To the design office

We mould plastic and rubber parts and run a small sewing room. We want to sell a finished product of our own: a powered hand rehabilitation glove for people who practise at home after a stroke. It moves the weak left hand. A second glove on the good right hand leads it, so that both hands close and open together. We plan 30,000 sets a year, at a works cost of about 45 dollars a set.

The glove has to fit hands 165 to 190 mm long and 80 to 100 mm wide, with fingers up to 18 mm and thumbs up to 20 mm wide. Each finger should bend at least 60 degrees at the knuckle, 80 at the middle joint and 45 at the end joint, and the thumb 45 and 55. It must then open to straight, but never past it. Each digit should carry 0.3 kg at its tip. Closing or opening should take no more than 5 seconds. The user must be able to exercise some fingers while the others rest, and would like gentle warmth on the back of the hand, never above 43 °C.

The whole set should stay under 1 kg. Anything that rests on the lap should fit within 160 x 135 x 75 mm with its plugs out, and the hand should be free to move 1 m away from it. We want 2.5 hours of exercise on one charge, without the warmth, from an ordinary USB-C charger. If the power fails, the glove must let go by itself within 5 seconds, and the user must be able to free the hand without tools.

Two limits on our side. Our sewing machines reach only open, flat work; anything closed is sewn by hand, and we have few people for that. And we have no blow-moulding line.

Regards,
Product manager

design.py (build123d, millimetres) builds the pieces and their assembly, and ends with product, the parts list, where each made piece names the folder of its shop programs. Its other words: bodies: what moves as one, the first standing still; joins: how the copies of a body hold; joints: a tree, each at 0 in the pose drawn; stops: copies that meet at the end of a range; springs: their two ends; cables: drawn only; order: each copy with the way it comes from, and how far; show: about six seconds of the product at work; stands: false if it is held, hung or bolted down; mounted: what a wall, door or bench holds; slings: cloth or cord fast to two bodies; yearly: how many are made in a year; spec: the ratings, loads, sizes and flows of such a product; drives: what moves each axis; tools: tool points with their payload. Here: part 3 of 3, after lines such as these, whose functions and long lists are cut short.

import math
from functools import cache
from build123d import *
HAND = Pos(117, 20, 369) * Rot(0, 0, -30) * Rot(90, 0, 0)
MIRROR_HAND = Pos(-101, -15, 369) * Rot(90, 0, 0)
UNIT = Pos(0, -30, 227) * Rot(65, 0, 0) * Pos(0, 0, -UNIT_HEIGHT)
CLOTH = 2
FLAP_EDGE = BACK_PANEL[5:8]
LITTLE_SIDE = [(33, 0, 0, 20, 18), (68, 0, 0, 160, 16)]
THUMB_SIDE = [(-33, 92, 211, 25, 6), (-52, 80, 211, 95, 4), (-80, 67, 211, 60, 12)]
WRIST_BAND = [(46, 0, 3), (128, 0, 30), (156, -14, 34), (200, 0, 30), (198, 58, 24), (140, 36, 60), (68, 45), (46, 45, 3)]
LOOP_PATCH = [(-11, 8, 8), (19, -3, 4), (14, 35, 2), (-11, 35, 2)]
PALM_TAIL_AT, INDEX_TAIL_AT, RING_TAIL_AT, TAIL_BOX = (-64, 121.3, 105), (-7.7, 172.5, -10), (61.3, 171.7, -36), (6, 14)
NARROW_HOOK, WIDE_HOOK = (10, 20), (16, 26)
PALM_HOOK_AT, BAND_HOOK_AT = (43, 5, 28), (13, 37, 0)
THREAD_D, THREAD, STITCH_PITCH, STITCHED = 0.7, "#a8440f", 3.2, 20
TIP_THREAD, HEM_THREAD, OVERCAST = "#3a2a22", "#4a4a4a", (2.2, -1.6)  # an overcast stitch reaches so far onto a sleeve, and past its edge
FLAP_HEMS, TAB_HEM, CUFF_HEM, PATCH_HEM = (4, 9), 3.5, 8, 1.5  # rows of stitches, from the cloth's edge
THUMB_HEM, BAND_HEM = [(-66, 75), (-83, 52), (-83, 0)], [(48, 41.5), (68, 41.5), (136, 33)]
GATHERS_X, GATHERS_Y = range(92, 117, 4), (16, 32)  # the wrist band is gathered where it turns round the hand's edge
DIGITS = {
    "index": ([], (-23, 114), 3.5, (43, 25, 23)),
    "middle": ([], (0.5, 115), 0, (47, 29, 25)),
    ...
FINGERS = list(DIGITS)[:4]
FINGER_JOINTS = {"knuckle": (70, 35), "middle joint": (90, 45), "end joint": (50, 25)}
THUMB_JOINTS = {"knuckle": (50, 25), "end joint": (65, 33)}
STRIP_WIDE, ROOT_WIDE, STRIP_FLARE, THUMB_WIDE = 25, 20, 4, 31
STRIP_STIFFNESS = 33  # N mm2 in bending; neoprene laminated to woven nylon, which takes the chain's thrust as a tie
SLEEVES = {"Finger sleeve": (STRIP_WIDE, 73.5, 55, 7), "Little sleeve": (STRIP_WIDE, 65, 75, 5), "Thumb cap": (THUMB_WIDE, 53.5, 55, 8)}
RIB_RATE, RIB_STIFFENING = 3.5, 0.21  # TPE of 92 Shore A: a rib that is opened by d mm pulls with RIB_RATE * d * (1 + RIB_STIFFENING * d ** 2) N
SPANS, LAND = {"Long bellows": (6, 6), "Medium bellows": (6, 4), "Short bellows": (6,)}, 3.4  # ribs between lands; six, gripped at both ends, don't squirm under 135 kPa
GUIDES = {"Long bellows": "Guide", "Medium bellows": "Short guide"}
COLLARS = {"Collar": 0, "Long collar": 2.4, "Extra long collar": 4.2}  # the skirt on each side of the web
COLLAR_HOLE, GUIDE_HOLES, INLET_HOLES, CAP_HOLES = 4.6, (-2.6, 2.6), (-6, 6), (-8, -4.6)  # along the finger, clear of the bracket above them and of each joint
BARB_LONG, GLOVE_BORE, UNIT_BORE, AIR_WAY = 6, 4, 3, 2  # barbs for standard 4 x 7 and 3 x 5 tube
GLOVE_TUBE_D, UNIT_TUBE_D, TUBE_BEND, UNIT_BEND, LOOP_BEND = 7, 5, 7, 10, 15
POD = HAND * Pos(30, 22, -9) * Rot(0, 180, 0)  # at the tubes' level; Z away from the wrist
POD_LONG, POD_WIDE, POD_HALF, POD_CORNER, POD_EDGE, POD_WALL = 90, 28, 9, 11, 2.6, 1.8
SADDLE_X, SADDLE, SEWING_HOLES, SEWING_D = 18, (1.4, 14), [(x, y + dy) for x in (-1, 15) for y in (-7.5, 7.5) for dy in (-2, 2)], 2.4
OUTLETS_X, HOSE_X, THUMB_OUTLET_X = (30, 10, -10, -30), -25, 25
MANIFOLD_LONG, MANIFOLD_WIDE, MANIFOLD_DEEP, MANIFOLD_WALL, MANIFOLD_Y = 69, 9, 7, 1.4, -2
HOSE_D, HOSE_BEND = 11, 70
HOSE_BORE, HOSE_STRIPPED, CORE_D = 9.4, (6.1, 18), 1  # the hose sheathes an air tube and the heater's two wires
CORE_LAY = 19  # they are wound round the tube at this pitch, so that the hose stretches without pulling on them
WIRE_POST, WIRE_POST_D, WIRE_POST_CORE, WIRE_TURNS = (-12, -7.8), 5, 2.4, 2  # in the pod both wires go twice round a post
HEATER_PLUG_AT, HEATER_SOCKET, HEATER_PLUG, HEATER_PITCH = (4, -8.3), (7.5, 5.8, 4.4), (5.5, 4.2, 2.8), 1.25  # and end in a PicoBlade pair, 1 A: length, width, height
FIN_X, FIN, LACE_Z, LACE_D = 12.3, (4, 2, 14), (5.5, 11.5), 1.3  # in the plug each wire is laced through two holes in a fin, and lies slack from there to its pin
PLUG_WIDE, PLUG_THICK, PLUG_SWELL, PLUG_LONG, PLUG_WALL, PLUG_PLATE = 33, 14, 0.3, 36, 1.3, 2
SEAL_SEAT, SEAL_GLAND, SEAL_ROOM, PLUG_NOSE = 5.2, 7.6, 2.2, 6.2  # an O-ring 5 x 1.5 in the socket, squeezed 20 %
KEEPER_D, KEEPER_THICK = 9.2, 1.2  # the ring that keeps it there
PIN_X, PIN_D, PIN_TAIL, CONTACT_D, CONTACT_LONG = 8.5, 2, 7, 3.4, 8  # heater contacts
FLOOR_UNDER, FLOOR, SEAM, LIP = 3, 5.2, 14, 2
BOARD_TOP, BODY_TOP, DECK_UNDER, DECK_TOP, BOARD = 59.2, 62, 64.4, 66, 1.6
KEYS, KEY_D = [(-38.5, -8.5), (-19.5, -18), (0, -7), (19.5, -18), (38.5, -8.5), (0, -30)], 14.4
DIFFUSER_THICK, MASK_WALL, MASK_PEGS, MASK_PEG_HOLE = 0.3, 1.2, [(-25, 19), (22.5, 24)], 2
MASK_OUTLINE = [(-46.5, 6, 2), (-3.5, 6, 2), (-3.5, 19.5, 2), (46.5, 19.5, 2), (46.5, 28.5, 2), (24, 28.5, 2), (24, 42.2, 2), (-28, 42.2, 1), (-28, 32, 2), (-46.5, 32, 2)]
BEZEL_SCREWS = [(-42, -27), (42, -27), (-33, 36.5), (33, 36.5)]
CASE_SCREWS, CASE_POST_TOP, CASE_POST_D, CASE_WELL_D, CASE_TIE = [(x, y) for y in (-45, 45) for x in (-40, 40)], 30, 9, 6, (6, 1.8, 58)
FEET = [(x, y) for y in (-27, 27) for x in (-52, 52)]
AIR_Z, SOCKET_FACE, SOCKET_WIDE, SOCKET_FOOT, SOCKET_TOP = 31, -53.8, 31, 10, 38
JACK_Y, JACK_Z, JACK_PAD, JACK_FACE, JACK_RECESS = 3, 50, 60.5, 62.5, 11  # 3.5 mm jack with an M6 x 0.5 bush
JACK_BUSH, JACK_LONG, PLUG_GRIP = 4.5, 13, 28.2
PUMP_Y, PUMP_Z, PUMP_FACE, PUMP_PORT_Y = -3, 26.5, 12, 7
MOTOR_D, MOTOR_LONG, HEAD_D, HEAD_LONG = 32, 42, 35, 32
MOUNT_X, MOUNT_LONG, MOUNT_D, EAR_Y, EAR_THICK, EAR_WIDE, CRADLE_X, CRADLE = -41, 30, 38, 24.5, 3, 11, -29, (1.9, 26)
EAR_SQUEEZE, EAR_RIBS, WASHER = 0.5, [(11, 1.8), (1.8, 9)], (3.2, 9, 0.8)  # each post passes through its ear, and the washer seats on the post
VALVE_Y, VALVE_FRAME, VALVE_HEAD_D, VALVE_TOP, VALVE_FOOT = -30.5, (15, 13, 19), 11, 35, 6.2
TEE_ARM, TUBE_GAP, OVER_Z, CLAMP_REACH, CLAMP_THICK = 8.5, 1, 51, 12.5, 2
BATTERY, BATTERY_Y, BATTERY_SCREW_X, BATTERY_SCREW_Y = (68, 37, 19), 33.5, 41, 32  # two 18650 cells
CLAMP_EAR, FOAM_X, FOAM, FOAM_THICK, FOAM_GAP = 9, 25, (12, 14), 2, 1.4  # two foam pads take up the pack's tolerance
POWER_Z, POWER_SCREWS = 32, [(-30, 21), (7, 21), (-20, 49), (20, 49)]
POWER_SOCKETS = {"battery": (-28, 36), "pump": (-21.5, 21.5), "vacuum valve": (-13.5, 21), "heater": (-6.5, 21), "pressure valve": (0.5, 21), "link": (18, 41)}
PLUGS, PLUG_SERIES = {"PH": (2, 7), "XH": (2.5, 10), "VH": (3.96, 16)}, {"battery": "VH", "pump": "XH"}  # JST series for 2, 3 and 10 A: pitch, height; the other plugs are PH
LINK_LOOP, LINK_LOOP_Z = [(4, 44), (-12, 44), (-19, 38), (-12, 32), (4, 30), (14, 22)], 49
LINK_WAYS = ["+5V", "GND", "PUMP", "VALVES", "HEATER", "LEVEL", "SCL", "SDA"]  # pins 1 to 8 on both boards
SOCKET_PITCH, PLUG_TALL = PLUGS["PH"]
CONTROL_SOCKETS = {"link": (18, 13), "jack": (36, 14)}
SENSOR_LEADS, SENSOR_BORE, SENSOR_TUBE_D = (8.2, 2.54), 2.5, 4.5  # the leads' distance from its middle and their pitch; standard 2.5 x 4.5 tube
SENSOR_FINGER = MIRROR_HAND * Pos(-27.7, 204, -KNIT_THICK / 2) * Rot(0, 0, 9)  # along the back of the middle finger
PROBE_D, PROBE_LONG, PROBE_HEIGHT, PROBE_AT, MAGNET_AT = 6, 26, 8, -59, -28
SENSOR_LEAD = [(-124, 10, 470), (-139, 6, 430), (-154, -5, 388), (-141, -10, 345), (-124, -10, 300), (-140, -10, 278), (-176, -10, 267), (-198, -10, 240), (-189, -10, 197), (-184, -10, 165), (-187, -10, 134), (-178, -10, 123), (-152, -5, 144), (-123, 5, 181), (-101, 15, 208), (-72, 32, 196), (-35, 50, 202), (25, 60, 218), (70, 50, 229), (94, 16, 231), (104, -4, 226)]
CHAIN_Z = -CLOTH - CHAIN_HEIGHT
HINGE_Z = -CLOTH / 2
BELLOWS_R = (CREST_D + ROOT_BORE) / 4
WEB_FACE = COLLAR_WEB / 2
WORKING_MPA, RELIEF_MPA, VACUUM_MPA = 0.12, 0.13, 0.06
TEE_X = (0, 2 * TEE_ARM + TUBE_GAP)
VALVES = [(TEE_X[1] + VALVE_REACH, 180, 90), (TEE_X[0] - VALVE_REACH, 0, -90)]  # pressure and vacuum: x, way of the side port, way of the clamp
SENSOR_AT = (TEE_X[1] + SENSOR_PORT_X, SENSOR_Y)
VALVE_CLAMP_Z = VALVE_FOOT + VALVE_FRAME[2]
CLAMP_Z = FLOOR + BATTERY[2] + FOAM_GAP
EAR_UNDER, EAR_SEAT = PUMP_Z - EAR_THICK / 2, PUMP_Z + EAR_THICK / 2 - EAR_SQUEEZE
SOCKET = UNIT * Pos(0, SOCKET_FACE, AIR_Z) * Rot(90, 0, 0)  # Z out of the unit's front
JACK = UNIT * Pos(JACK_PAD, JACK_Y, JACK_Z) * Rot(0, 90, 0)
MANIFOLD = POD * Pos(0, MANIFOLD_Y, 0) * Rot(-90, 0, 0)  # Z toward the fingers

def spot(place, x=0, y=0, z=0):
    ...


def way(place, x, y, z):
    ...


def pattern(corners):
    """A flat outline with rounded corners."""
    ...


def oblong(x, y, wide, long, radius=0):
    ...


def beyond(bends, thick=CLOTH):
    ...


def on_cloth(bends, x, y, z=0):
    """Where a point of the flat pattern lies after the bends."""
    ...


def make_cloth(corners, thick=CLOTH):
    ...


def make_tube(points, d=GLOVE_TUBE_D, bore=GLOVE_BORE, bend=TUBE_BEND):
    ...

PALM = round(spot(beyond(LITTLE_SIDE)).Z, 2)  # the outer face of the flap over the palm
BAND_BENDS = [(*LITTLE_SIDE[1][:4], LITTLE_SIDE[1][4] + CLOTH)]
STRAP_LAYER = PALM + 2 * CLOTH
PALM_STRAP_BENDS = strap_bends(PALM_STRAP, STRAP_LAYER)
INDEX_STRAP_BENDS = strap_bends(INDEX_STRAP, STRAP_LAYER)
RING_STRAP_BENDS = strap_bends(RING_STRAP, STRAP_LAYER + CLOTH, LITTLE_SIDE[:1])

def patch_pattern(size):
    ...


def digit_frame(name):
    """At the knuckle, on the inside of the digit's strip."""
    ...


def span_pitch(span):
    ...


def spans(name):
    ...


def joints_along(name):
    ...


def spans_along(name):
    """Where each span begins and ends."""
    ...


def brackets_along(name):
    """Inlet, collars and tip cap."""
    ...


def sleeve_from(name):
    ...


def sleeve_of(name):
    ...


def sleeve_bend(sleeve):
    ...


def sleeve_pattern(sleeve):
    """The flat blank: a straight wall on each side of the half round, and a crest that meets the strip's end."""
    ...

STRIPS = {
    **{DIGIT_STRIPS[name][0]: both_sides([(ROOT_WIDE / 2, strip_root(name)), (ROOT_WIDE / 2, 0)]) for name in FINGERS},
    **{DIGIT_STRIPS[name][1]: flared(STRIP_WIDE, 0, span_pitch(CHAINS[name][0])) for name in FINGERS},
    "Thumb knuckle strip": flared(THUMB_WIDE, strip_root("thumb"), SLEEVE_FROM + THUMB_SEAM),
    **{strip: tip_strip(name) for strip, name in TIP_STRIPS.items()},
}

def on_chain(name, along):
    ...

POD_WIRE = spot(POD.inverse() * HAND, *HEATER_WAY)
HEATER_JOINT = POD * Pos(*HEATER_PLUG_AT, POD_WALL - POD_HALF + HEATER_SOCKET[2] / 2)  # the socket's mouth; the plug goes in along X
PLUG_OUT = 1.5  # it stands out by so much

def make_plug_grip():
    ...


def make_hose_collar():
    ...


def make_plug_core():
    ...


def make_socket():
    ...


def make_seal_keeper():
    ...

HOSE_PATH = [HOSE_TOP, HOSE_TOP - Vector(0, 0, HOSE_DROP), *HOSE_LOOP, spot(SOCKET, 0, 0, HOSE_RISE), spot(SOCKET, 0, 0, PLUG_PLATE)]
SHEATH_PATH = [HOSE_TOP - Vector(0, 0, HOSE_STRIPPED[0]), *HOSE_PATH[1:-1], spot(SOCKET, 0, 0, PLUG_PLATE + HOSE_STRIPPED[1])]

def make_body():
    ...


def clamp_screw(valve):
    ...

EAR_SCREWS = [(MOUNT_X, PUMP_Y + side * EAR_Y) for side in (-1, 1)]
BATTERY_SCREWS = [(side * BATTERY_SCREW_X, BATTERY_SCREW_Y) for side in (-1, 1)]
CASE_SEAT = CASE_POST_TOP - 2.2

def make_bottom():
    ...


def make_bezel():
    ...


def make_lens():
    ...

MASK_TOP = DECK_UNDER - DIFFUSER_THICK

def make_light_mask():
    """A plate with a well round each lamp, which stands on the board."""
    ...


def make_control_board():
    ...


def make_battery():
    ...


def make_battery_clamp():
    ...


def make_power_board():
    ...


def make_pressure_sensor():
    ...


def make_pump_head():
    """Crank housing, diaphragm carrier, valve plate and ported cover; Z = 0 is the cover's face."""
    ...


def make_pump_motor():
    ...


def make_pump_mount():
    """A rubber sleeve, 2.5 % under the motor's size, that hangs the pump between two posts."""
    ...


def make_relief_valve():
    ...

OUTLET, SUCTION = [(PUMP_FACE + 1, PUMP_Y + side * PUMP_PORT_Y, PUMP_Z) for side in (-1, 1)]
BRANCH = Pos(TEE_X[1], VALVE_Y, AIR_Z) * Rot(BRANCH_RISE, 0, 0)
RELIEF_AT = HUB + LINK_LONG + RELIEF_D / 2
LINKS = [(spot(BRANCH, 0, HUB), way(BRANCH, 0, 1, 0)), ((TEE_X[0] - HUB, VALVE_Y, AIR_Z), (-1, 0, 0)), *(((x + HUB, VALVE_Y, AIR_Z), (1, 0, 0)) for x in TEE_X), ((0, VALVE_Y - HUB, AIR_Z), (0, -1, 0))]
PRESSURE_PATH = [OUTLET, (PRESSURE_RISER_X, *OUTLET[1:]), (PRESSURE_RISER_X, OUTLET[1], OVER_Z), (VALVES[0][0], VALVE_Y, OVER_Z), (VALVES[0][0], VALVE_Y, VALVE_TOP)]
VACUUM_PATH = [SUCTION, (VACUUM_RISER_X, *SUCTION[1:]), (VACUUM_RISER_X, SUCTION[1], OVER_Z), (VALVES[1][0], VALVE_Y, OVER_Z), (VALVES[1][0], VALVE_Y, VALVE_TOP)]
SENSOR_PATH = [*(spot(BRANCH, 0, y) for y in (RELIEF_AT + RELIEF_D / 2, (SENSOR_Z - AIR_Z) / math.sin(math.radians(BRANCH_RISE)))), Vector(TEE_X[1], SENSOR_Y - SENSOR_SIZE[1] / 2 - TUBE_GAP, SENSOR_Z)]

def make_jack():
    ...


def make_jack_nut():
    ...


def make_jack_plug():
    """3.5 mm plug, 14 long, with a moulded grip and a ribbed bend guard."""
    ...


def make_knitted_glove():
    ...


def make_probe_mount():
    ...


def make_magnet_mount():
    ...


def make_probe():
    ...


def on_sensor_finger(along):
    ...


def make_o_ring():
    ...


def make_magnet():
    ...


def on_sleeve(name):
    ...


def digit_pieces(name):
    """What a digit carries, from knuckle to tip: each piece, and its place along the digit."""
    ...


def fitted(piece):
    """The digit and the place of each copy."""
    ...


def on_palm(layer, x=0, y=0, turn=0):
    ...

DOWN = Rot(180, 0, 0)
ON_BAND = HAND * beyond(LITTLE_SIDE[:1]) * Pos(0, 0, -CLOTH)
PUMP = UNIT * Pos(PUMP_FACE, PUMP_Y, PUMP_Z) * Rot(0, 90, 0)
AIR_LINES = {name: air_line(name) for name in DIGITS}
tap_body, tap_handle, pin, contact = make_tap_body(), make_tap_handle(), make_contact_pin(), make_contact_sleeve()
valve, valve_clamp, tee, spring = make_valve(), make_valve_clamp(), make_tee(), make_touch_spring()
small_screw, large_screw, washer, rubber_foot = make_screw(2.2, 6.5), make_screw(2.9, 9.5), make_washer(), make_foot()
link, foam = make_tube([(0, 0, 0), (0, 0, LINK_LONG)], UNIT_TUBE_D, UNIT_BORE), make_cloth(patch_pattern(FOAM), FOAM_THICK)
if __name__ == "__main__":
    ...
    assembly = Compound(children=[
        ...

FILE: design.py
        make_tube(SHEATH_PATH, HOSE_D, HOSE_BORE, HOSE_BEND),  # Hose-1
        MANIFOLD * Pos(HOSE_X, 0, -MANIFOLD_WALL - HOSE_STRIPPED[0]) * DOWN * make_hose_collar(),  # Hose collar-1
        make_tube(HOSE_PATH, bend=HOSE_BEND),  # Air tube-1
        SOCKET * make_plug_grip(),  # Plug grip-1
        SOCKET * make_plug_core(),  # Plug core-1
        *[SOCKET * Pos(x, 0) * pin for x in (-PIN_X, PIN_X)],  # Contact pin
        SOCKET * make_socket(),  # Hose socket-1
        SOCKET * Pos(0, 0, -KEEPER_THICK - SEAL_ROOM / 2) * make_o_ring(),  # Plug seal-1
        SOCKET * make_seal_keeper(),  # Seal keeper-1
        *[SOCKET * Pos(x, 0) * contact for x in (-PIN_X, PIN_X)],  # Contact sleeve
        UNIT * make_bottom(),  # Bottom shell-1
        UNIT * make_body(),  # Body-1
        UNIT * make_bezel(),  # Bezel-1
        UNIT * make_lens(),  # Lens-1
        UNIT * Pos(0, 0, MASK_TOP) * make_cloth(MASK_OUTLINE, DIFFUSER_THICK),  # Diffuser-1
        UNIT * make_light_mask(),  # Light mask-1
        UNIT * Pos(0, 0, BOARD_TOP - BOARD) * make_control_board(),  # Control board-1
        *[UNIT * Pos(*at, BOARD_TOP) * spring for at in KEYS],  # Touch spring
        *[UNIT * Pos(*at, BOARD_TOP - BOARD) * DOWN * small_screw for at in BEZEL_SCREWS],  # Bezel screw
        JACK * make_jack(),  # Sensor jack-1
        JACK * Pos(0, 0, JACK_FACE - JACK_PAD) * make_jack_nut(),  # Jack nut-1
        PUMP * make_pump_head(),  # Pump head-1
        PUMP * make_pump_motor(),  # Pump motor-1
        UNIT * Pos(MOUNT_X, PUMP_Y, PUMP_Z) * make_pump_mount(),  # Pump sleeve-1
        *[UNIT * Pos(*at, EAR_SEAT) * washer for at in EAR_SCREWS],  # Pump washer
        *[UNIT * Pos(*at, EAR_SEAT + WASHER[2]) * large_screw for at in EAR_SCREWS],  # Pump screw
        UNIT * Pos(VALVES[0][0], VALVE_Y) * Rot(0, 0, VALVES[0][1]) * valve,  # Solenoid valve-1
        UNIT * Pos(VALVES[1][0], VALVE_Y) * Rot(0, 0, VALVES[1][1]) * valve,  # Venting valve-1
        *[UNIT * Pos(x, VALVE_Y, VALVE_CLAMP_Z) * Rot(0, 0, toward) * valve_clamp for x, _, toward in VALVES],  # Valve clamp
        *[UNIT * Pos(*clamp_screw(v), VALVE_CLAMP_Z + CLAMP_THICK) * small_screw for v in VALVES],  # Valve screw
        UNIT * Pos(TEE_X[0], VALVE_Y, AIR_Z) * Rot(0, 0, 180) * tee,  # Tee-1
        UNIT * BRANCH * tee,  # Tee-2
        UNIT * BRANCH * Pos(0, RELIEF_AT) * Rot(0, 0, 90) * make_relief_valve(),  # Relief valve-1
        *[UNIT * Plane(start, z_dir=toward).location * link for start, toward in LINKS],  # Link tube
        UNIT * make_tube(PRESSURE_PATH, UNIT_TUBE_D, UNIT_BORE, UNIT_BEND),  # Pressure tube-1
        UNIT * make_tube(VACUUM_PATH, UNIT_TUBE_D, UNIT_BORE, UNIT_BEND),  # Vacuum tube-1
        UNIT * make_tube(SENSOR_PATH, SENSOR_TUBE_D, SENSOR_BORE, UNIT_BEND),  # Sensor tube-1
        UNIT * make_battery(),  # Battery-1
        UNIT * make_battery_clamp(),  # Battery clamp-1
        *[UNIT * Pos(x, BATTERY_Y, CLAMP_Z - FOAM_THICK) * foam for x in (-FOAM_X, FOAM_X)],  # Battery pad
        *[UNIT * Pos(*at, CLAMP_Z + CLAMP_THICK) * large_screw for at in BATTERY_SCREWS],  # Battery screw
        UNIT * Pos(0, 0, POWER_Z) * make_power_board(),  # Power board-1
        UNIT * Pos(*SENSOR_AT, POWER_Z + BOARD) * make_pressure_sensor(),  # Pressure sensor-1
        *[UNIT * Pos(*at, POWER_Z + BOARD) * small_screw for at in POWER_SCREWS],  # Board screw

        *[UNIT * Pos(*at, CASE_SEAT) * DOWN * large_screw for at in CASE_SCREWS],  # Case screw
        *[UNIT * Pos(*at, FLOOR_UNDER) * rubber_foot for at in FEET],  # Foot
        JACK * Pos(0, 0, JACK_BUSH) * make_jack_plug(),  # Sensor plug-1
        MIRROR_HAND * make_knitted_glove(),  # Knitted glove-1
        on_sensor_finger(PROBE_AT) * make_probe_mount(),  # Probe mount-1
        on_sensor_finger(PROBE_AT) * make_probe(),  # Reed probe-1
        on_sensor_finger(MAGNET_AT) * make_magnet_mount(),  # Magnet mount-1
        on_sensor_finger(MAGNET_AT) * make_magnet(),  # Magnet-1
    ])


# ================================================================ the product
def copies(name, count):
    return [f"{name}-{k + 1}" for k in range(count)]


def xyz(point):
    return [round(v, 3) for v in Vector(point)]


def made(name, material, finish, **more):
    return {name: {"folder": name.lower().replace(" ", "_"), "material": material, "finish": finish, **more}}


def bought(name, what, material, finish, **more):
    return {name: {"bought": what, "material": material, "finish": finish, **more}}


def put(names, place, toward, travel):
    return {"put": names if isinstance(names, list) else [names], "from": xyz(way(place, *toward)), "travel": travel}


def each(names, place, toward, travel):
    return [put(name, place, toward, travel) for name in names]


def threaded(*names):
    return [{"put": [name], "in_place": "threaded"} for name in names]


def group(name, steps, place, toward, travel):
    return [{"group": name, "steps": steps}, put("@" + name, place, toward, travel)]


def joined(how, first, *others):
    return [[first, other, how] for other in others]


ABOVE, BELOW, AHEAD, BEHIND, RIGHT, LEFT = (0, 0, 1), (0, 0, -1), (0, 1, 0), (0, -1, 0), (1, 0, 0), (-1, 0, 0)
ORANGE, RED_ORANGE, BLACK_CLOTH, BLACK, WHITE = "#f7921e fabric", "#f2691f fabric", "black fabric", "black plastic", "white plastic"
NEOPRENE = "rubber CR"


def bellows_torque(span, angle, mpa):
    """N m that are left at that bend: the thrust on its lever to the strip's middle, less what opens and tilts the ribs and bends the strip."""
    lever, turn, ribs = HINGE_Z - CHAIN_Z, math.radians(angle), sum(SPANS[span])
    opening = lever * turn / ribs
    pull = RIB_RATE * opening * (1 + RIB_STIFFENING * opening ** 2)
    free = span_pitch(span) - COLLAR_HOLE + CAP_HOLES[0] - (GUIDE_HOLES[1] - GUIDE_HOLES[0]) * (span in GUIDES)  # the least strip between stitches
    return round((math.pi * BELLOWS_R ** 2 * mpa * lever - pull * (lever + BELLOWS_R ** 2 / (2 * lever)) - STRIP_STIFFNESS * turn / free) / 1000, 2)


bodies, joints, stops, drives, springs, slings, joins, tools, cloth_order, tap_order, chain_order = {"hand": ["Back panel-1"]}, [], [], [], [], [], [], [], [], [], []
for k, name in enumerate(DIGITS, 1):
    frame, title = digit_frame(name), name.title()
    strips, tapes, brackets, guides, chain = ([f"{piece}-{fitted(piece).index((name, along)) + 1}" for piece, along in row] for row in digit_pieces(name).values())
    rings = [[f"Cuff ring-{6 * k - 5 + 2 * i + end}" for end in (0, 1)] for i in range(len(chain))]
    cover = f"{sleeve_of(name)}-{k if name in FINGERS[:3] else 1}"
    parent = "hand"
    for i, (joint, (limit, speed)) in enumerate((THUMB_JOINTS if name == "thumb" else FINGER_JOINTS).items()):
        body, (near, far) = f"{name} {joint}", spans_along(name)[i]
        bodies[parent] += [chain[i], rings[i][0]]
        # The strip bends on both sides of a guide, which so turns half as far as its joint; it goes with the far bone
        bodies[body] = [strips[i], brackets[i + 1], rings[i][1], *guides[i:i + 1], *tapes[i:i + 1], *[cover] * (i == 1)]
        joints.append({"name": body, "type": "hinge", "on": parent, "moves": body, "at": xyz(spot(frame, 0, joints_along(name)[i], HINGE_Z)), "axis": xyz(way(frame, *RIGHT)), "range": [0, limit], "flexes": strips[i]})
        stops.append({"joint": body, "at": 0, "between": [brackets[i], (guides + brackets[-1:])[i]]})
        # The bellows is the cylinder and the strip its tie. The rating holds at the full bend; straight, each joint gives 0.43 N m, and vacuum opens it with 0.22
        rated, peak = (bellows_torque(spans(name)[i], limit, mpa) for mpa in (WORKING_MPA, RELIEF_MPA))
        drives.append({"joint": body, "by": [chain[i], strips[i]], "rated": rated, "peak": peak, "speed": speed})
        springs.append({"copy": chain[i], "from": [parent, xyz(spot(frame, 0, near + WEB_FACE, CHAIN_Z))], "to": [body, xyz(spot(frame, 0, far - WEB_FACE, CHAIN_Z))]})
        soles = [*(brackets[-1:] if strips[i] == "Thumb tip strip-1" else brackets[i:i + 2]), *guides[i:i + 1]]  # the thumb's seam lies past its collar
        joins += [*joined("press", chain[i], brackets[i], rings[i][0]), *joined("sew", strips[i], *soles, *tapes[max(i - 1, 0):i + 1], strips[i - 1] if i else "Back panel-1")]
        parent = body
    slings.append([cover, joints[-1]["on"], parent])
    joins += joined("sew", cover, *strips[-2:])
    tools.append({"on": strips[-1], "at": xyz(spot(frame, 0, sum(DIGITS[name][3]) - 8)), "payload_kg": 0.3})
    # The bare brackets are sewn to the flat strips first, so that the needle reaches their holes; the sleeve closes after them
    cloth_order += [*each(strips, frame, BELOW, 10), *each(tapes, frame, ABOVE, 10), *each(brackets + guides, frame, BELOW, 10), put(cover, frame, ABOVE, 10)]
    # With the finger curled, each span goes between its brackets, and the two rings that were threaded on it push its cuffs home
    chain_order += [step for span, pair in zip(chain, rings) for step in (*threaded(span), {"put": pair, "along": span})]

    tap, body, handle = AIR_LINES[name][0], f"Tap body-{k}", f"Tap handle-{k}"
    bodies[f"{name} tap"] = [handle]
    joints.append({"name": f"{name} tap", "type": "hinge", "on": "hand", "moves": f"{name} tap", "at": xyz(tap.position), "axis": xyz(way(tap, *ABOVE)), "range": [0, 90], "holds_by": [handle, body]})
    joins += [["Back panel-1", brackets[0], "sew"], *joined("press", f"{title} feed tube-1", body, "Manifold lid-1" if name == "thumb" else "Manifold-1"), *joined("press", f"{title} tube-1", body, brackets[0])]
    tap_order += [*threaded(f"{title} feed tube-1"), put([body, handle], tap, RIGHT, 7)]
    chain_order += threaded(f"{title} tube-1")


FIST = {"index": (48, 54, 28), "middle": (44, 52, 28), "ring": (38, 48, 28), "little": (58, 56, 26), "thumb": (12, 30)}
THUMB_IN = {"thumb": (44, 48)}


def grasp(pose, share=1):
    return {f"{name} {joint}": angle * share for name, angles in pose.items() for joint, angle in zip(THUMB_JOINTS if name == "thumb" else FINGER_JOINTS, angles)}


def air(start, end, **more):
    return {"of": "air", "bar": round(10 * WORKING_MPA, 1), "in": xyz(start), "out": xyz(end), "bore": 1.2, **more}


def wire(place, points, d=1.2, colour="black", on=None):
    """on: the body of each point, if they aren't all on the first."""
    spots = [spot(place, *tuple(p)) for p in points]
    ways = [((b - p).normalized() + (p - a).normalized() if a != p != b else b - a).normalized() for a, p, b in zip([spots[0], *spots], spots, [*spots[1:], spots[-1]])]
    return {"d": d, "finish": f"{colour} rubber", "through": [[body, xyz(p), xyz(w)] for body, p, w in zip(on or ["hand"] * len(spots), spots, ways)]}


def leads(points, colours=("red", "black"), apart=(SOCKET_PITCH, 0, 0), d=1.2):
    """Wires side by side in the unit."""
    return [wire(UNIT * Pos(Vector(apart) * (k - (len(colours) - 1) / 2)), points, d, colour) for k, colour in enumerate(colours)]


def into(socket, pin=0):
    """A lead's last run, down into its plug on the power board."""
    (x, y), (pitch, tall) = POWER_SOCKETS[socket], PLUGS[PLUG_SERIES.get(socket, "PH")]
    return [(x + pin * pitch / 2, y, POWER_Z + BOARD + tall + rise) for rise in (2, -1)]


def battery_lead(pin, colour):
    """Up from the pack's end, and over into its tall plug."""
    (x, y, top), pitch = into("battery")[0], PLUGS[PLUG_SERIES["battery"]][0]
    rise = [(-35, 39 + 1.7 * pin, 15), (-36.2, 39.5 + 1.7 * pin, 28), (-38, y + 2.5 * pin, 42)]
    return wire(UNIT, rise + [(x + dx, y + pitch * pin, top + dz) for dx, dz in ((-9.5, -0.5), (-4.5, 2.5), (-0.5, 0), (0, -3))], 1.6, colour)


def up_into(socket):
    return [(*CONTROL_SOCKETS[socket], BOARD_TOP - BOARD - PLUG_TALL - drop) for drop in (1, -1)]


def sensor_lead():
    """Down the back of the mirror glove, over the lap, behind the unit and round into the plug."""
    probe = on_sensor_finger(PROBE_AT)
    return [probe.position, spot(probe, 0, 0, -12), *SENSOR_LEAD, *(spot(JACK, 0, 0, JACK_BUSH + PLUG_GRIP + more) for more in (4, 0))]


def heater_core(side, colour):
    """From a pin of the plug through its fin, round and round the air tube inside the sheath, and round the pod's post into the heater's plug."""
    (low, high), loop = LACE_Z, (LACE_Z[1] - LACE_Z[0]) / 2
    slack = [(PIN_X, 0, PIN_TAIL), (PIN_X - 1, 0.3, PIN_TAIL + 3), (PIN_X - 2.5, 3, PIN_TAIL + 3.5), (PIN_X - 1, 4.6, PIN_TAIL + 0.5), (PIN_X + 2, 4.3, low + 0.3), (FIN_X - 0.2, 2.2, low)]
    laced = [(FIN_X, -loop * math.sin(turn), low + loop * (1 - math.cos(turn))) for turn in (k * math.pi / 4 for k in range(5))]
    away = [(FIN_X - 0.4, 2.4, high + 0.2), (PIN_X, 3.6, high + 2.5), (3, 3.4, PLUG_PLATE + HOSE_STRIPPED[1] - 2)]
    points = [spot(SOCKET, side * x, side * y, z) for x, y, z in slack + laced + away]

    line, reach = Wire(FilletPolyline(*SHEATH_PATH[::-1], radius=HOSE_BEND).edges()), (HOSE_BORE + GLOVE_TUBE_D) / 4
    steps, across, lay = round(6 * line.length / CORE_LAY), way(SOCKET, 0, side, 0), []
    for k in range(steps + 1):
        along = line % (k / steps)
        across = (across - along * across.dot(along)).normalized()
        lay.append((line @ (k / steps), across, along.cross(across)))
    out = way(POD, 0, 0, side)  # the wires leave the sheath above and below the tube
    twist = math.atan2(out.dot(lay[-1][2]), out.dot(lay[-1][1])) % math.tau + math.tau * round(line.length / CORE_LAY)
    points += [centre + (first * math.cos(turn) + second * math.sin(turn)) * reach for k, (centre, first, second) in enumerate(lay) for turn in [twist * min(k / (steps - 1), 1)]]

    y, wound = spot(POD.inverse(), *points[-1]).Y, (WIRE_POST_D + CORE_D) / 2 + 0.1
    bearing = [math.pi / 2 - k * math.pi / 4 for k in range(8 * WIRE_TURNS + 1)]
    turns = [(WIRE_POST[0] + wound * math.cos(a), WIRE_POST[1] + wound * math.sin(a), side * 0.55 + 1 - 2.3 * k / 8) for k, a in enumerate(bearing)]
    to_post = [(HOSE_X + 1.6, y + 1.7, side * 4.3), (HOSE_X + 4.6, y + 3, side * 2.4), (-SADDLE_X, y + 4.2, side * 0.7 + 0.8)]
    plug = [spot(HEATER_JOINT, x, side * HEATER_PITCH / 2) for x in (-PLUG_OUT - 3, -PLUG_OUT)]
    return wire(Location(), points + [spot(POD, *p) for p in (*to_post, *turns, (WIRE_POST[0] + 6, WIRE_POST[1] + 2, side * 0.6 - 4.3))] + plug, CORE_D, colour)


def heater_lead(side, colour):
    """From the heater's socket, under the manifold and through the pod's floor."""
    (x, y), floor, apart = HEATER_PLUG_AT, POD_WALL - POD_HALF, side * HEATER_PITCH / 2
    x += HEATER_SOCKET[0]
    run = [(x, y + apart, floor + HEATER_SOCKET[2] / 2), (x + 2.6 - 0.7 * apart, y + 1.2 + 0.7 * apart, floor + 1.8), (x + 3.5 - apart, y + 4.5, floor + 1.3), (x - 1 - apart, POD_WIRE.Y - 5 - apart, floor + 1.3)]
    hole = [(POD_WIRE.X + reach - 0.4 * side, POD_WIRE.Y - reach - 0.4 * side, z) for reach, z in ((1.5, floor + 1.1), (0, floor - 1), (0, -POD_HALF - CLOTH))]
    return wire(POD, run + hole, CORE_D, colour)


def link_core(k):
    """One wire of the link. The ribbon stands on edge in a loop, long enough to plug it in with the body lifted."""
    shift = k - (len(LINK_WAYS) - 1) / 2
    loop = [(x, y, LINK_LOOP_Z - 1.05 * shift) for x, y in LINK_LOOP]
    ends = [[(x + SOCKET_PITCH * shift, y, z) for x, y, z in run] for run in (into("link")[::-1], [(*CONTROL_SOCKETS["link"], LINK_LOOP_Z - 2), up_into("link")[1]])]
    return wire(UNIT, ends[0] + loop + ends[1], 1, {0: "red", 1: "black"}.get(k, "white"))


def overcast(name):
    """The thread that joins a sleeve to its strip: up one side, round the tip and down the other."""
    sleeve = sleeve_of(name)
    corners, bend = sleeve_pattern(sleeve), sleeve_bend(sleeve)
    seam = Wire(pattern(corners).edges().sort_by(Axis.Y)[1:])
    count, turn = 2 * round(seam.length / STITCH_PITCH), math.copysign(1, (seam @ 0).X)
    flat = [seam @ (k / count) + Vector(0, 0, turn).cross(seam % (k / count)) * OVERCAST[k % 2] for k in range(count + 1)]
    names, start = [f"{name} {joint}" for joint in (THUMB_JOINTS if name == "thumb" else FINGER_JOINTS)], sleeve_from(name)
    points, on = [on_cloth([bend], p.X, p.Y) for p in flat], [names[sum(start + p.Y > joint for joint in joints_along(name)[1:])] for p in flat]
    side = next(k for k, p in enumerate(flat) if p.Y > SLEEVES[sleeve][1] - STITCHED)
    return [wire(on_sleeve(name), points[a:b + 1], THREAD_D, colour, on[a:b + 1]) for a, b, colour in ((0, side, THREAD), (side, count - side, TIP_THREAD), (count - side, count, THREAD))]


def strip_edge(name, side):
    """The overcast stitch runs on down the strip's edge to the knuckle."""
    long = spans_along(name)[1][0]
    count = 2 * round(long / STITCH_PITCH)
    points = [(side * (ROOT_WIDE / 2 - (OVERCAST[0], -THREAD_D / 2)[k % 2]), long * k / count, (0, HINGE_Z)[k % 2]) for k in range(count + 1)]
    return wire(digit_frame(name), points, THREAD_D, TIP_THREAD, [f"{name} knuckle"] * len(points))


def row(place, bends, flat, z=0, colour=HEM_THREAD):
    """A row of stitches through points of a flat pattern."""
    line = Wire(FilletPolyline(*flat, radius=20).edges()) if len(flat) > 2 else Edge.make_line(*flat)
    count = round(line.length / STITCH_PITCH)
    return wire(place, [on_cloth(bends, p.X, p.Y, z) for p in (line @ (k / count) for k in range(count + 1))], THREAD_D, colour)


def tab_hem():
    """Round the end of the wrist band."""
    line = pattern(WRIST_BAND).outer_wire().offset_2d(-TAB_HEM)
    tab = Wire([edge for edge in line.edges() if edge.center().X > WRIST_BAND[2][0]])
    return wire(ON_BAND, [on_cloth(BAND_BENDS, p.X, p.Y) for p in (tab @ (k / 40) for k in range(41))], THREAD_D, HEM_THREAD)


def patch_hem():
    line = pattern(LOOP_PATCH).outer_wire().offset_2d(-PATCH_HEM)
    return wire(on_palm(PALM + 2 * CLOTH), [line @ (k / 36) for k in range(37)], THREAD_D, HEM_THREAD)


def box_stitch():
    outline = pattern(patch_pattern(WIDE_HOOK)).outer_wire()
    return wire(on_palm(STRAP_LAYER + CLOTH, *PALM_HOOK_AT), [outline @ (k / 24) for k in range(25)], THREAD_D, THREAD)


def tail_stitch(layer, bends, at):
    """The box that holds a strap's tail to the panel."""
    outline = oblong(0, 0, *TAIL_BOX, 2.5).outer_wire()
    return wire(on_palm(layer) * beyond(bends) * Pos(*at[:2]) * Rot(0, 0, at[2]), [outline @ (k / 16) for k in range(17)], THREAD_D, HEM_THREAD)


MOTOR_TABS_X, CONTACT_TAILS = PUMP_FACE - HEAD_LONG - MOTOR_LONG - 1.5, SOCKET_FACE + CONTACT_LONG
cables = [
    *(battery_lead(k, colour) for k, colour in ((-1, "red"), (0, "white"), (1, "black"))),
    *(wire(UNIT, [(MOTOR_TABS_X, PUMP_Y + side * 5, 35.7), (MOTOR_TABS_X + 0.6, PUMP_Y + side * 4, 43), (-55, 1 + side, 48), (-32, 14 + side, 49.5), (-24 - side, 20, 48.5), *into("pump", -side)], colour=colour) for side, colour in ((1, "red"), (-1, "black"))),
    *leads([(36, -24.7, 19), (30, -21.5, 22), (28, -18, 32), (27, -9, 40), (24, 0, 44), (15, 8, 44), (6, 17, 45.5), *into("pressure valve")], apart=(1.3, 0, 0), d=1),
    *leads([(-22, -24.4, 18), (-22, -21.6, 25), (-22, -20, 36), (-22, -10, 44), (-20, 5, 44.5), (-14.5, 17, 45.5), *into("vacuum valve")], apart=(1.3, 0, 0), d=1),
    *(wire(UNIT, [(side * PIN_X, CONTACT_TAILS, AIR_Z), (side * PIN_X, CONTACT_TAILS + 4, AIR_Z + 1), (side * 7 - 1, -35, 38), (side - 5, -20, 42.5), (side - 5.5, -3, 45.5), (side - 5.5, 17, 45.5), *into("heater", side)], colour=colour) for side, colour in ((-1, "red"), (1, "black"))),
    *(link_core(k) for k in range(len(LINK_WAYS))),
    *leads([(JACK_PAD - JACK_LONG, JACK_Y, JACK_Z), (43, JACK_Y + 1, JACK_Z - 2), (38, 10, 45.5), *up_into("jack")], apart=(0, 1.3, 0), d=1),
    *(run(side, colour) for run in (heater_core, heater_lead) for side, colour in ((-1, "red"), (1, "black"))),
    wire(Location(), sensor_lead(), 2.6),
    *(thread for name in DIGITS for thread in overcast(name)),
    *(strip_edge(name, side) for name in DIGITS for side in (-1, 1)),
    *(row(HAND, LITTLE_SIDE, [(x - inset / 2, y - inset) for x, y, *_ in FLAP_EDGE]) for inset in FLAP_HEMS),
    row(ON_BAND, BAND_BENDS, [(x, CUFF_HEM) for x, *_ in WRIST_BAND[:2]]),
    row(ON_BAND, BAND_BENDS, BAND_HEM),
    *(row(ON_BAND, BAND_BENDS, [(x, y) for y in GATHERS_Y]) for x in GATHERS_X),
    row(HAND, THUMB_SIDE, THUMB_HEM),
    tab_hem(),
    patch_hem(),
    box_stitch(),
    tail_stitch(STRAP_LAYER, PALM_STRAP_BENDS, PALM_TAIL_AT),
    tail_stitch(STRAP_LAYER, INDEX_STRAP_BENDS, INDEX_TAIL_AT),
    tail_stitch(STRAP_LAYER + CLOTH, RING_STRAP_BENDS, RING_TAIL_AT),
]

product = {
    "name": "Pneumatic hand rehabilitation glove with mirror glove and pump unit",
    "yearly": 30000,
    "pieces": {
        **made("Back panel", NEOPRENE, BLACK_CLOTH),  # its outer face is loop cloth, on which the wrist band's hook patch holds about 35 N
        **bought("Heater", "graphene heating film 7.4 V 5 W with thermostat 40 C +-3 K and thermal fuse", "PET", BLACK, grams=2, flexible=True),
        **made("Lining", "fabric", BLACK_CLOTH),
        **made("Wrist band", "fabric", BLACK_CLOTH),
        **made("Loop patch", "fabric", BLACK_CLOTH),
        **made("Palm strap", "fabric", RED_ORANGE),
        **made("Index strap", "fabric", BLACK_CLOTH),
        **made("Ring strap", "fabric", BLACK_CLOTH),
        **made("Wide hook patch", "fabric", BLACK_CLOTH),
        **made("Narrow hook patch", "fabric", BLACK_CLOTH),
        **{name: made(name, NEOPRENE, ORANGE)[name] for name in STRIPS},  # laminated to woven nylon, warp along the finger: the thrust stretches them by under 1 %
        **made("Seam tape", "fabric", ORANGE),
        **{sleeve: made(sleeve, "fabric", ORANGE)[sleeve] for sleeve in SLEEVES},
        **{bracket: made(bracket, "PA6", BLACK)[bracket] for bracket in ("Inlet bracket", *COLLARS, *GUIDES.values(), "Tip cap", "Cuff ring")},
        **{span: made(span, "TPE", BLACK)[span] for span in SPANS},
        **bought("Tap body", "quarter-turn three-way air tap for 4 mm tube, vents its outlet when shut", "acetal (POM)", WHITE, grams=1),
        **bought("Tap handle", "quarter-turn three-way air tap for 4 mm tube, vents its outlet when shut", "acetal (POM)", WHITE, grams=1),
        **{tube: bought(tube, "silicone tube 4 x 7", "silicone", "black rubber", tube=GLOVE_TUBE_D)[tube] for name in DIGITS for tube in (f"{name.title()} feed tube", f"{name.title()} tube")},
        **made("Pod base", "ABS", BLACK),
        **made("Pod cover", "ABS", BLACK),
        **{part: bought(part, "keyed two-way in-line connector 1.25 mm, 1 A", "PA6", WHITE, grams=0.1)[part] for part in ("Heater socket", "Heater plug")},
        **made("Manifold", "ABS", BLACK),
        **made("Manifold lid", "ABS", BLACK),
        **bought("Hose", "soft PVC sheathing hose 9.4 x 11", "PVC", "black rubber", tube=HOSE_D, flexible=True),
        **made("Hose collar", "ABS", BLACK),
        **bought("Air tube", "silicone tube 4 x 7", "silicone", "black rubber", tube=GLOVE_TUBE_D),
        **made("Plug grip", "ABS", BLACK),
        **made("Plug core", "ABS", BLACK),
        "Plug seal": {"bought": "ORING 5x1.5", "material": "rubber NBR"},
        **bought("Contact pin", "2 mm plug contact with collar, gold on brass, 5 A", "brass C360", "brass"),
        **bought("Contact sleeve", "2 mm socket contact with waist, gold on brass, 5 A", "brass C360", "brass"),
        **made("Hose socket", "ABS", BLACK),
        **made("Seal keeper", "ABS", BLACK),
        **made("Bottom shell", "ABS", BLACK),
        **made("Body", "ABS", "#f5821f plastic"),
        **made("Bezel", "ABS", BLACK),
        **made("Lens", "acrylic", "black clear"),
        **made("Diffuser", "PET", WHITE),
        **made("Light mask", "ABS", WHITE),  # white wells spread each lamp over its window
        **made("Control board", "FR4", BLACK),
        **made("Power board", "FR4", "green plastic"),
        **bought("Touch spring", "touch key spring 13.6 x 9", "spring steel", "steel", grams=0.5),
        **bought("Sensor jack", "panel jack 3.5 mm, mono, with nut", "PA6", BLACK, grams=2, threads=[{"male": True, "d": 6, "pitch": 0.5, "from": [0, 0, 0], "to": [0, 0, JACK_BUSH]}]),
        **bought("Jack nut", "round nut M6 x 0.5", "brass C360", "blackened steel", threads=[{"male": False, "d": 6, "pitch": 0.5, "from": [0, 0, 0], "to": [0, 0, 2]}]),
        **bought("Pump head", "diaphragm air pump 7.4 V 5 W, 6 l/min, +150 and -65 kPa", "ABS", WHITE, grams=55),
        **bought("Pump motor", "diaphragm air pump 7.4 V 5 W, 6 l/min, +150 and -65 kPa", "steel DC01", "zinc steel", grams=145),
        **made("Pump sleeve", "rubber EPDM", "black rubber"),
        **bought("Pump washer", "large washer ISO 7093-1, 3.2 x 9 x 0.8", "steel DC01", "zinc steel"),
        **bought("Solenoid valve", "three-port solenoid air valve 7.4 V 1 W, side port normally closed", "steel DC01", "zinc steel", grams=20),
        **bought("Venting valve", "three-port solenoid air valve 7.4 V 1 W, side port normally open", "steel DC01", "zinc steel", grams=20),
        **made("Valve clamp", "ABS", BLACK),
        **bought("Tee", "barbed tee for 3 mm tube", "acetal (POM)", WHITE),
        **bought("Relief valve", "in-line air relief valve 130 kPa with 0.2 mm bleed", "acetal (POM)", WHITE, grams=3),
        **{tube: bought(tube, "silicone tube 3 x 5", "silicone", "white rubber", tube=UNIT_TUBE_D)[tube] for tube in ("Link tube", "Pressure tube", "Vacuum tube")},
        **bought("Sensor tube", "silicone tube 2.5 x 4.5", "silicone", "white rubber", tube=SENSOR_TUBE_D),
        **bought("Battery", "lithium battery pack 2S 18650, 7.4 V 3500 mAh, with protection and thermistor", "PVC", "blue plastic", grams=103),
        **made("Battery clamp", "ABS", BLACK),
        **made("Battery pad", "foam", "black foam"),
        **bought("Pressure sensor", "air pressure sensor XGZP6899D, 5 V, -100 to +200 kPa, I2C", "PBT-GF30", BLACK, grams=1),
        **{screw: {"bought": "TAPPING 2.2x6.5"} for screw in ("Pod screw", "Bezel screw", "Valve screw", "Board screw")},
        **{screw: {"bought": "TAPPING 2.9x9.5"} for screw in ("Pump screw", "Battery screw", "Case screw")},
        "Foot": {"bought": "FOOT 10x3"},
        **bought("Sensor plug", "moulded jack plug 3.5 mm on the probe's lead", "PVC", "black rubber", grams=3),
        **bought("Knitted glove", "seamless knitted glove, right hand, size L", "fabric", BLACK_CLOTH, grams=25),
        **made("Probe mount", "ABS", BLACK),
        **bought("Reed probe", "reed switch probe 6 x 26, 10 W, with 1.2 m lead", "ABS", BLACK, grams=2),
        **made("Magnet mount", "ABS", BLACK),
        "Magnet": {"bought": "MAGNET 6x3"},
    },
    "bodies": bodies,
    "joints": joints,
    "stops": stops,
    "drives": drives,
    "springs": springs,
    "slings": slings,
    "tools": tools,
    "joins": [
        *joins,
        *joined("sew", "Back panel-1", "Heater-1", "Wrist band-1", "Palm strap-1", "Index strap-1", "Ring strap-1", "Pod base-1"),
        *joined("sew", "Lining-1", "Heater-1"),  # one seam through the film's blank margin holds lining and heater to the panel
        # Each hook patch also grips the loop cloth under it, which is not listed
        *joined("sew", "Palm strap-1", "Wide hook patch-1"),
        *joined("sew", "Wrist band-1", "Loop patch-1", "Wide hook patch-2"),
        *joined("sew", "Index strap-1", "Narrow hook patch-1"),
        *joined("sew", "Ring strap-1", "Narrow hook patch-2"),
        *joined("glue", "Pod base-1", "Heater socket-1"),
        *joined("glue", "Manifold-1", "Manifold lid-1"),  # this and the bonds of hose, plug and socket: solvent cement
        # Every pressed tube is pushed over a barb
        *joined("press", "Air tube-1", "Manifold lid-1", "Plug core-1"),
        *joined("glue", "Hose-1", "Hose collar-1", "Plug grip-1"),
        *joined("glue", "Plug core-1", "Plug grip-1"),
        *joined("snap", "Plug core-1", "Hose socket-1"),  # it pulls out by hand, which lets the air out of the glove
        *joined("overmould", "Plug core-1", *copies("Contact pin", 2)),
        *joined("overmould", "Hose socket-1", *copies("Contact sleeve", 2)),
        *joined("glue", "Hose socket-1", "Seal keeper-1"),
        *joined("glue", "Bezel-1", "Lens-1"),
        *joined("glue", "Diffuser-1", "Light mask-1"),
        *joined("solder", "Control board-1", *copies("Touch spring", len(KEYS))),
        *joined("solder", "Power board-1", "Pressure sensor-1"),
        *joined("press", "Pump sleeve-1", "Pump motor-1"),
        *joined("press", "Link tube-1", "Tee-2", "Relief valve-1"),
        *joined("press", "Link tube-2", "Tee-1", "Venting valve-1"),
        *joined("press", "Link tube-3", "Tee-1", "Tee-2"),
        *joined("press", "Link tube-4", "Tee-2", "Solenoid valve-1"),
        *joined("press", "Link tube-5", "Tee-1", "Hose socket-1"),
        *joined("press", "Pressure tube-1", "Pump head-1", "Solenoid valve-1"),
        *joined("press", "Vacuum tube-1", "Pump head-1", "Venting valve-1"),
        *joined("press", "Sensor tube-1", "Relief valve-1", "Pressure sensor-1"),
        *joined("glue", "Battery clamp-1", *copies("Battery pad", 2)),
        *joined("glue", "Bottom shell-1", *copies("Foot", len(FEET))),
        *joined("press", "Sensor plug-1", "Sensor jack-1"),  # the jack's spring contact holds it, and it pulls out by hand
        *joined("sew", "Knitted glove-1", "Probe mount-1", "Magnet mount-1"),
        *joined("glue", "Probe mount-1", "Reed probe-1"),
        *joined("glue", "Magnet mount-1", "Magnet-1"),
    ],
    # Rails: the pack gives 7.4 V, 3.5 A at the most, through a 10 A plug and a 3 A slow fuse; USB-C charges it with 5 V, 2 A through a step-up charger; a regulator gives 5 V, 0.25 A.
    # Pump (0.7 A, 2 A at start, on a 3 A plug), each valve (0.15 A) and heater (0.7 A): a low-side transistor of 5.7 A or more on the power board and a pair of wires.
    # The heater's pair goes on through the plug's contacts and inside the hose to a connector in the pod, so that hose and heater can be changed apart. The pressure sensor sits on the power board, and sleeps between readings.
    # The eight-way link runs pin to pin. It takes 5 V, ground, battery level and the pressure sensor's I2C pair to the controller, and its three outputs back.
    # The reed probe reaches a controller input through lead, plug and jack. There is no stop button but the power key, which drops all outputs and so lets pressure out of the glove, but a vacuum only through the bleed;
    # a flat pack, a blown fuse and the controller's watchdog do the same, as a resistor holds each gate low.
    "cables": cables,
    "order": [
        {"put": ["Back panel-1"]},
        *each(["Heater-1", "Lining-1"], HAND, AHEAD, 100),
        *group("wrist band", [{"put": ["Wrist band-1"]}, put("Wide hook patch-2", HAND, BELOW, 10), put("Loop patch-1", HAND, ABOVE, 10)], HAND, BEHIND, 110),
        *group("palm strap", [{"put": ["Palm strap-1"]}, put("Wide hook patch-1", HAND, BELOW, 10)], HAND, AHEAD, 150),
        *group("index strap", [{"put": ["Index strap-1"]}, put("Narrow hook patch-1", HAND, BELOW, 10)], HAND, AHEAD, 150),
        *group("ring strap", [{"put": ["Ring strap-1"]}, put("Narrow hook patch-2", HAND, BELOW, 10)], HAND, AHEAD, 150),
        *cloth_order,

        put("Pod base-1", POD, ABOVE, 20),
        *group("manifold", [{"put": ["Manifold-1"]}, put("Manifold lid-1", MANIFOLD, BELOW, 10), *tap_order], POD, ABOVE, 20),
        *chain_order,
        *group("hose", [{"put": ["Hose-1"]}, put("Hose collar-1", MANIFOLD, ABOVE, 5)], POD, ABOVE, 20),
        *threaded("Air tube-1"),
        put(["Heater socket-1", "Heater plug-1"], POD, ABOVE, 20),
        put("Pod cover-1", POD, ABOVE, 20),
        put(copies("Pod screw", 2), POD, BELOW, 15),
        put("Plug grip-1", SOCKET, BELOW, 40),
        *group("plug", [{"put": copies("Contact pin", 2)}, put("Plug core-1", SOCKET, ABOVE, 20)], SOCKET, BELOW, 15),
        *group("unit", [
            {"put": ["Bottom shell-1"]},
            *group("pump", [{"put": ["Pump head-1", "Pump motor-1"]}, put("Pump sleeve-1", UNIT, LEFT, 45)], UNIT, ABOVE, 50),
            put(copies("Pump washer", 2), UNIT, ABOVE, 25),
            put(copies("Pump screw", 2), UNIT, ABOVE, 25),
            *group("valves", [
                {"put": ["Tee-1"]},
                *each(["Link tube-2", "Venting valve-1"], UNIT, LEFT, 10),
                *each(["Link tube-3", "Tee-2", "Link tube-4", "Solenoid valve-1"], UNIT, RIGHT, 10),
                *each(["Link tube-1", "Relief valve-1", "Sensor tube-1"], UNIT * BRANCH, AHEAD, 10),
                *[put(clamp, UNIT * Rot(0, 0, toward), RIGHT, 10) for clamp, (_, _, toward) in zip(copies("Valve clamp", 2), VALVES)],
                put("Link tube-5", UNIT, BEHIND, 10),
                *group("socket", [{"put": copies("Contact sleeve", 2)}, put("Hose socket-1", SOCKET, BELOW, 20), *each(["Plug seal-1", "Seal keeper-1"], SOCKET, ABOVE, 10)], UNIT, BEHIND, 10),
            ], UNIT, ABOVE, 50),
            put(copies("Valve screw", 2), UNIT, ABOVE, 25),
            put("Battery-1", UNIT, ABOVE, 45),
            *group("battery clamp", [{"put": ["Battery clamp-1"]}, put(copies("Battery pad", 2), UNIT, BELOW, 10)], UNIT, ABOVE, 45),
            put(copies("Battery screw", 2), UNIT, ABOVE, 25),
            {"group": "power board", "steps": [{"put": ["Power board-1"]}, put("Pressure sensor-1", UNIT, ABOVE, 10)]},
            {"put": ["@power board"], "path": [xyz(way(UNIT, 0, BARB_LONG - TUBE_GAP + 0.2, 0)), xyz(way(UNIT, 0, 0, 25))]},  # the sensor's barb slides into its tube
            put(copies("Board screw", len(POWER_SCREWS)), UNIT, ABOVE, 20),
            *threaded("Pressure tube-1", "Vacuum tube-1"),
            *group("top", [
                {"put": ["Body-1"]},
                put("Bezel-1", UNIT, ABOVE, 15),
                put("Lens-1", UNIT, ABOVE, 10),
                *group("control board", [{"put": ["Control board-1"]}, put(copies("Touch spring", len(KEYS)), UNIT, ABOVE, 10), *each(["Light mask-1", "Diffuser-1"], UNIT, ABOVE, 10)], UNIT, BELOW, 60),
                put(copies("Bezel screw", len(BEZEL_SCREWS)), UNIT, BELOW, 50),
                put("Sensor jack-1", UNIT, LEFT, 10),
                put("Jack nut-1", UNIT, RIGHT, 10),
            ], UNIT, ABOVE, 60),
            put(copies("Case screw", len(CASE_SCREWS)), UNIT, BELOW, 50),
            put(copies("Foot", len(FEET)), UNIT, BELOW, 10),
        ], SOCKET, BELOW, 25),
        put("Sensor plug-1", JACK, ABOVE, 20),
        *group("mirror glove", [
            {"put": ["Knitted glove-1"]},
            *group("probe", [{"put": ["Probe mount-1"]}, put("Reed probe-1", SENSOR_FINGER, AHEAD, 20)], SENSOR_FINGER, BELOW, 15),
            *group("magnet", [{"put": ["Magnet mount-1"]}, put("Magnet-1", SENSOR_FINGER, BEHIND, 5)], SENSOR_FINGER, BELOW, 15),
        ], MIRROR_HAND, ABOVE, 60),
    ],
    "show": [
        {"light": True, "seconds": 0.3},
        {"move": grasp(FIST), "seconds": 1.7},
        {"move": grasp(FIST, 0), "seconds": 1.6},
        {"move": {f"{name} tap": 90 for name in FINGERS}, "seconds": 0.5},
        {"move": grasp(THUMB_IN), "seconds": 1.4},
        {"move": grasp(THUMB_IN, 0), "seconds": 1.4},
    ],
    "spec": {
        "grams": 880,
        "volts": 7.4,
        "watts": 6,  # without the heater, as are the hours
        "run_hours": 4.3,
        "hot": {"Heater-1": 43},  # a warmer against the skin
        "flows": [
            air(spot(UNIT, *OUTLET), spot(SOCKET, 0, 0, PLUG_PLATE)),
            air(spot(SOCKET, 0, 0, PLUG_PLATE), spot(UNIT, *SUCTION), bar=round(10 * VACUUM_MPA, 1)),  # below the outside air; the two ways are open in turn
            air(spot(SOCKET, 0, 0, PLUG_PLATE), spot(MANIFOLD, 0, 0, MANIFOLD_DEEP / 2)),
            *(air(spot(MANIFOLD, 0, 0, MANIFOLD_DEEP / 2), on_chain(name, brackets_along(name)[0]).position, open={f"{name} tap": 0}, shut={f"{name} tap": 90}) for name in DIGITS),
            *(air(*(on_chain(name, brackets_along(name)[end]).position for end in (0, -1))) for name in DIGITS),
        ],
    },
    "stands": False,
    "mounted": ["Back panel-1", "Knitted glove-1", "Bottom shell-1"],  # the gloves are worn, and the unit rests loose on the lap
}
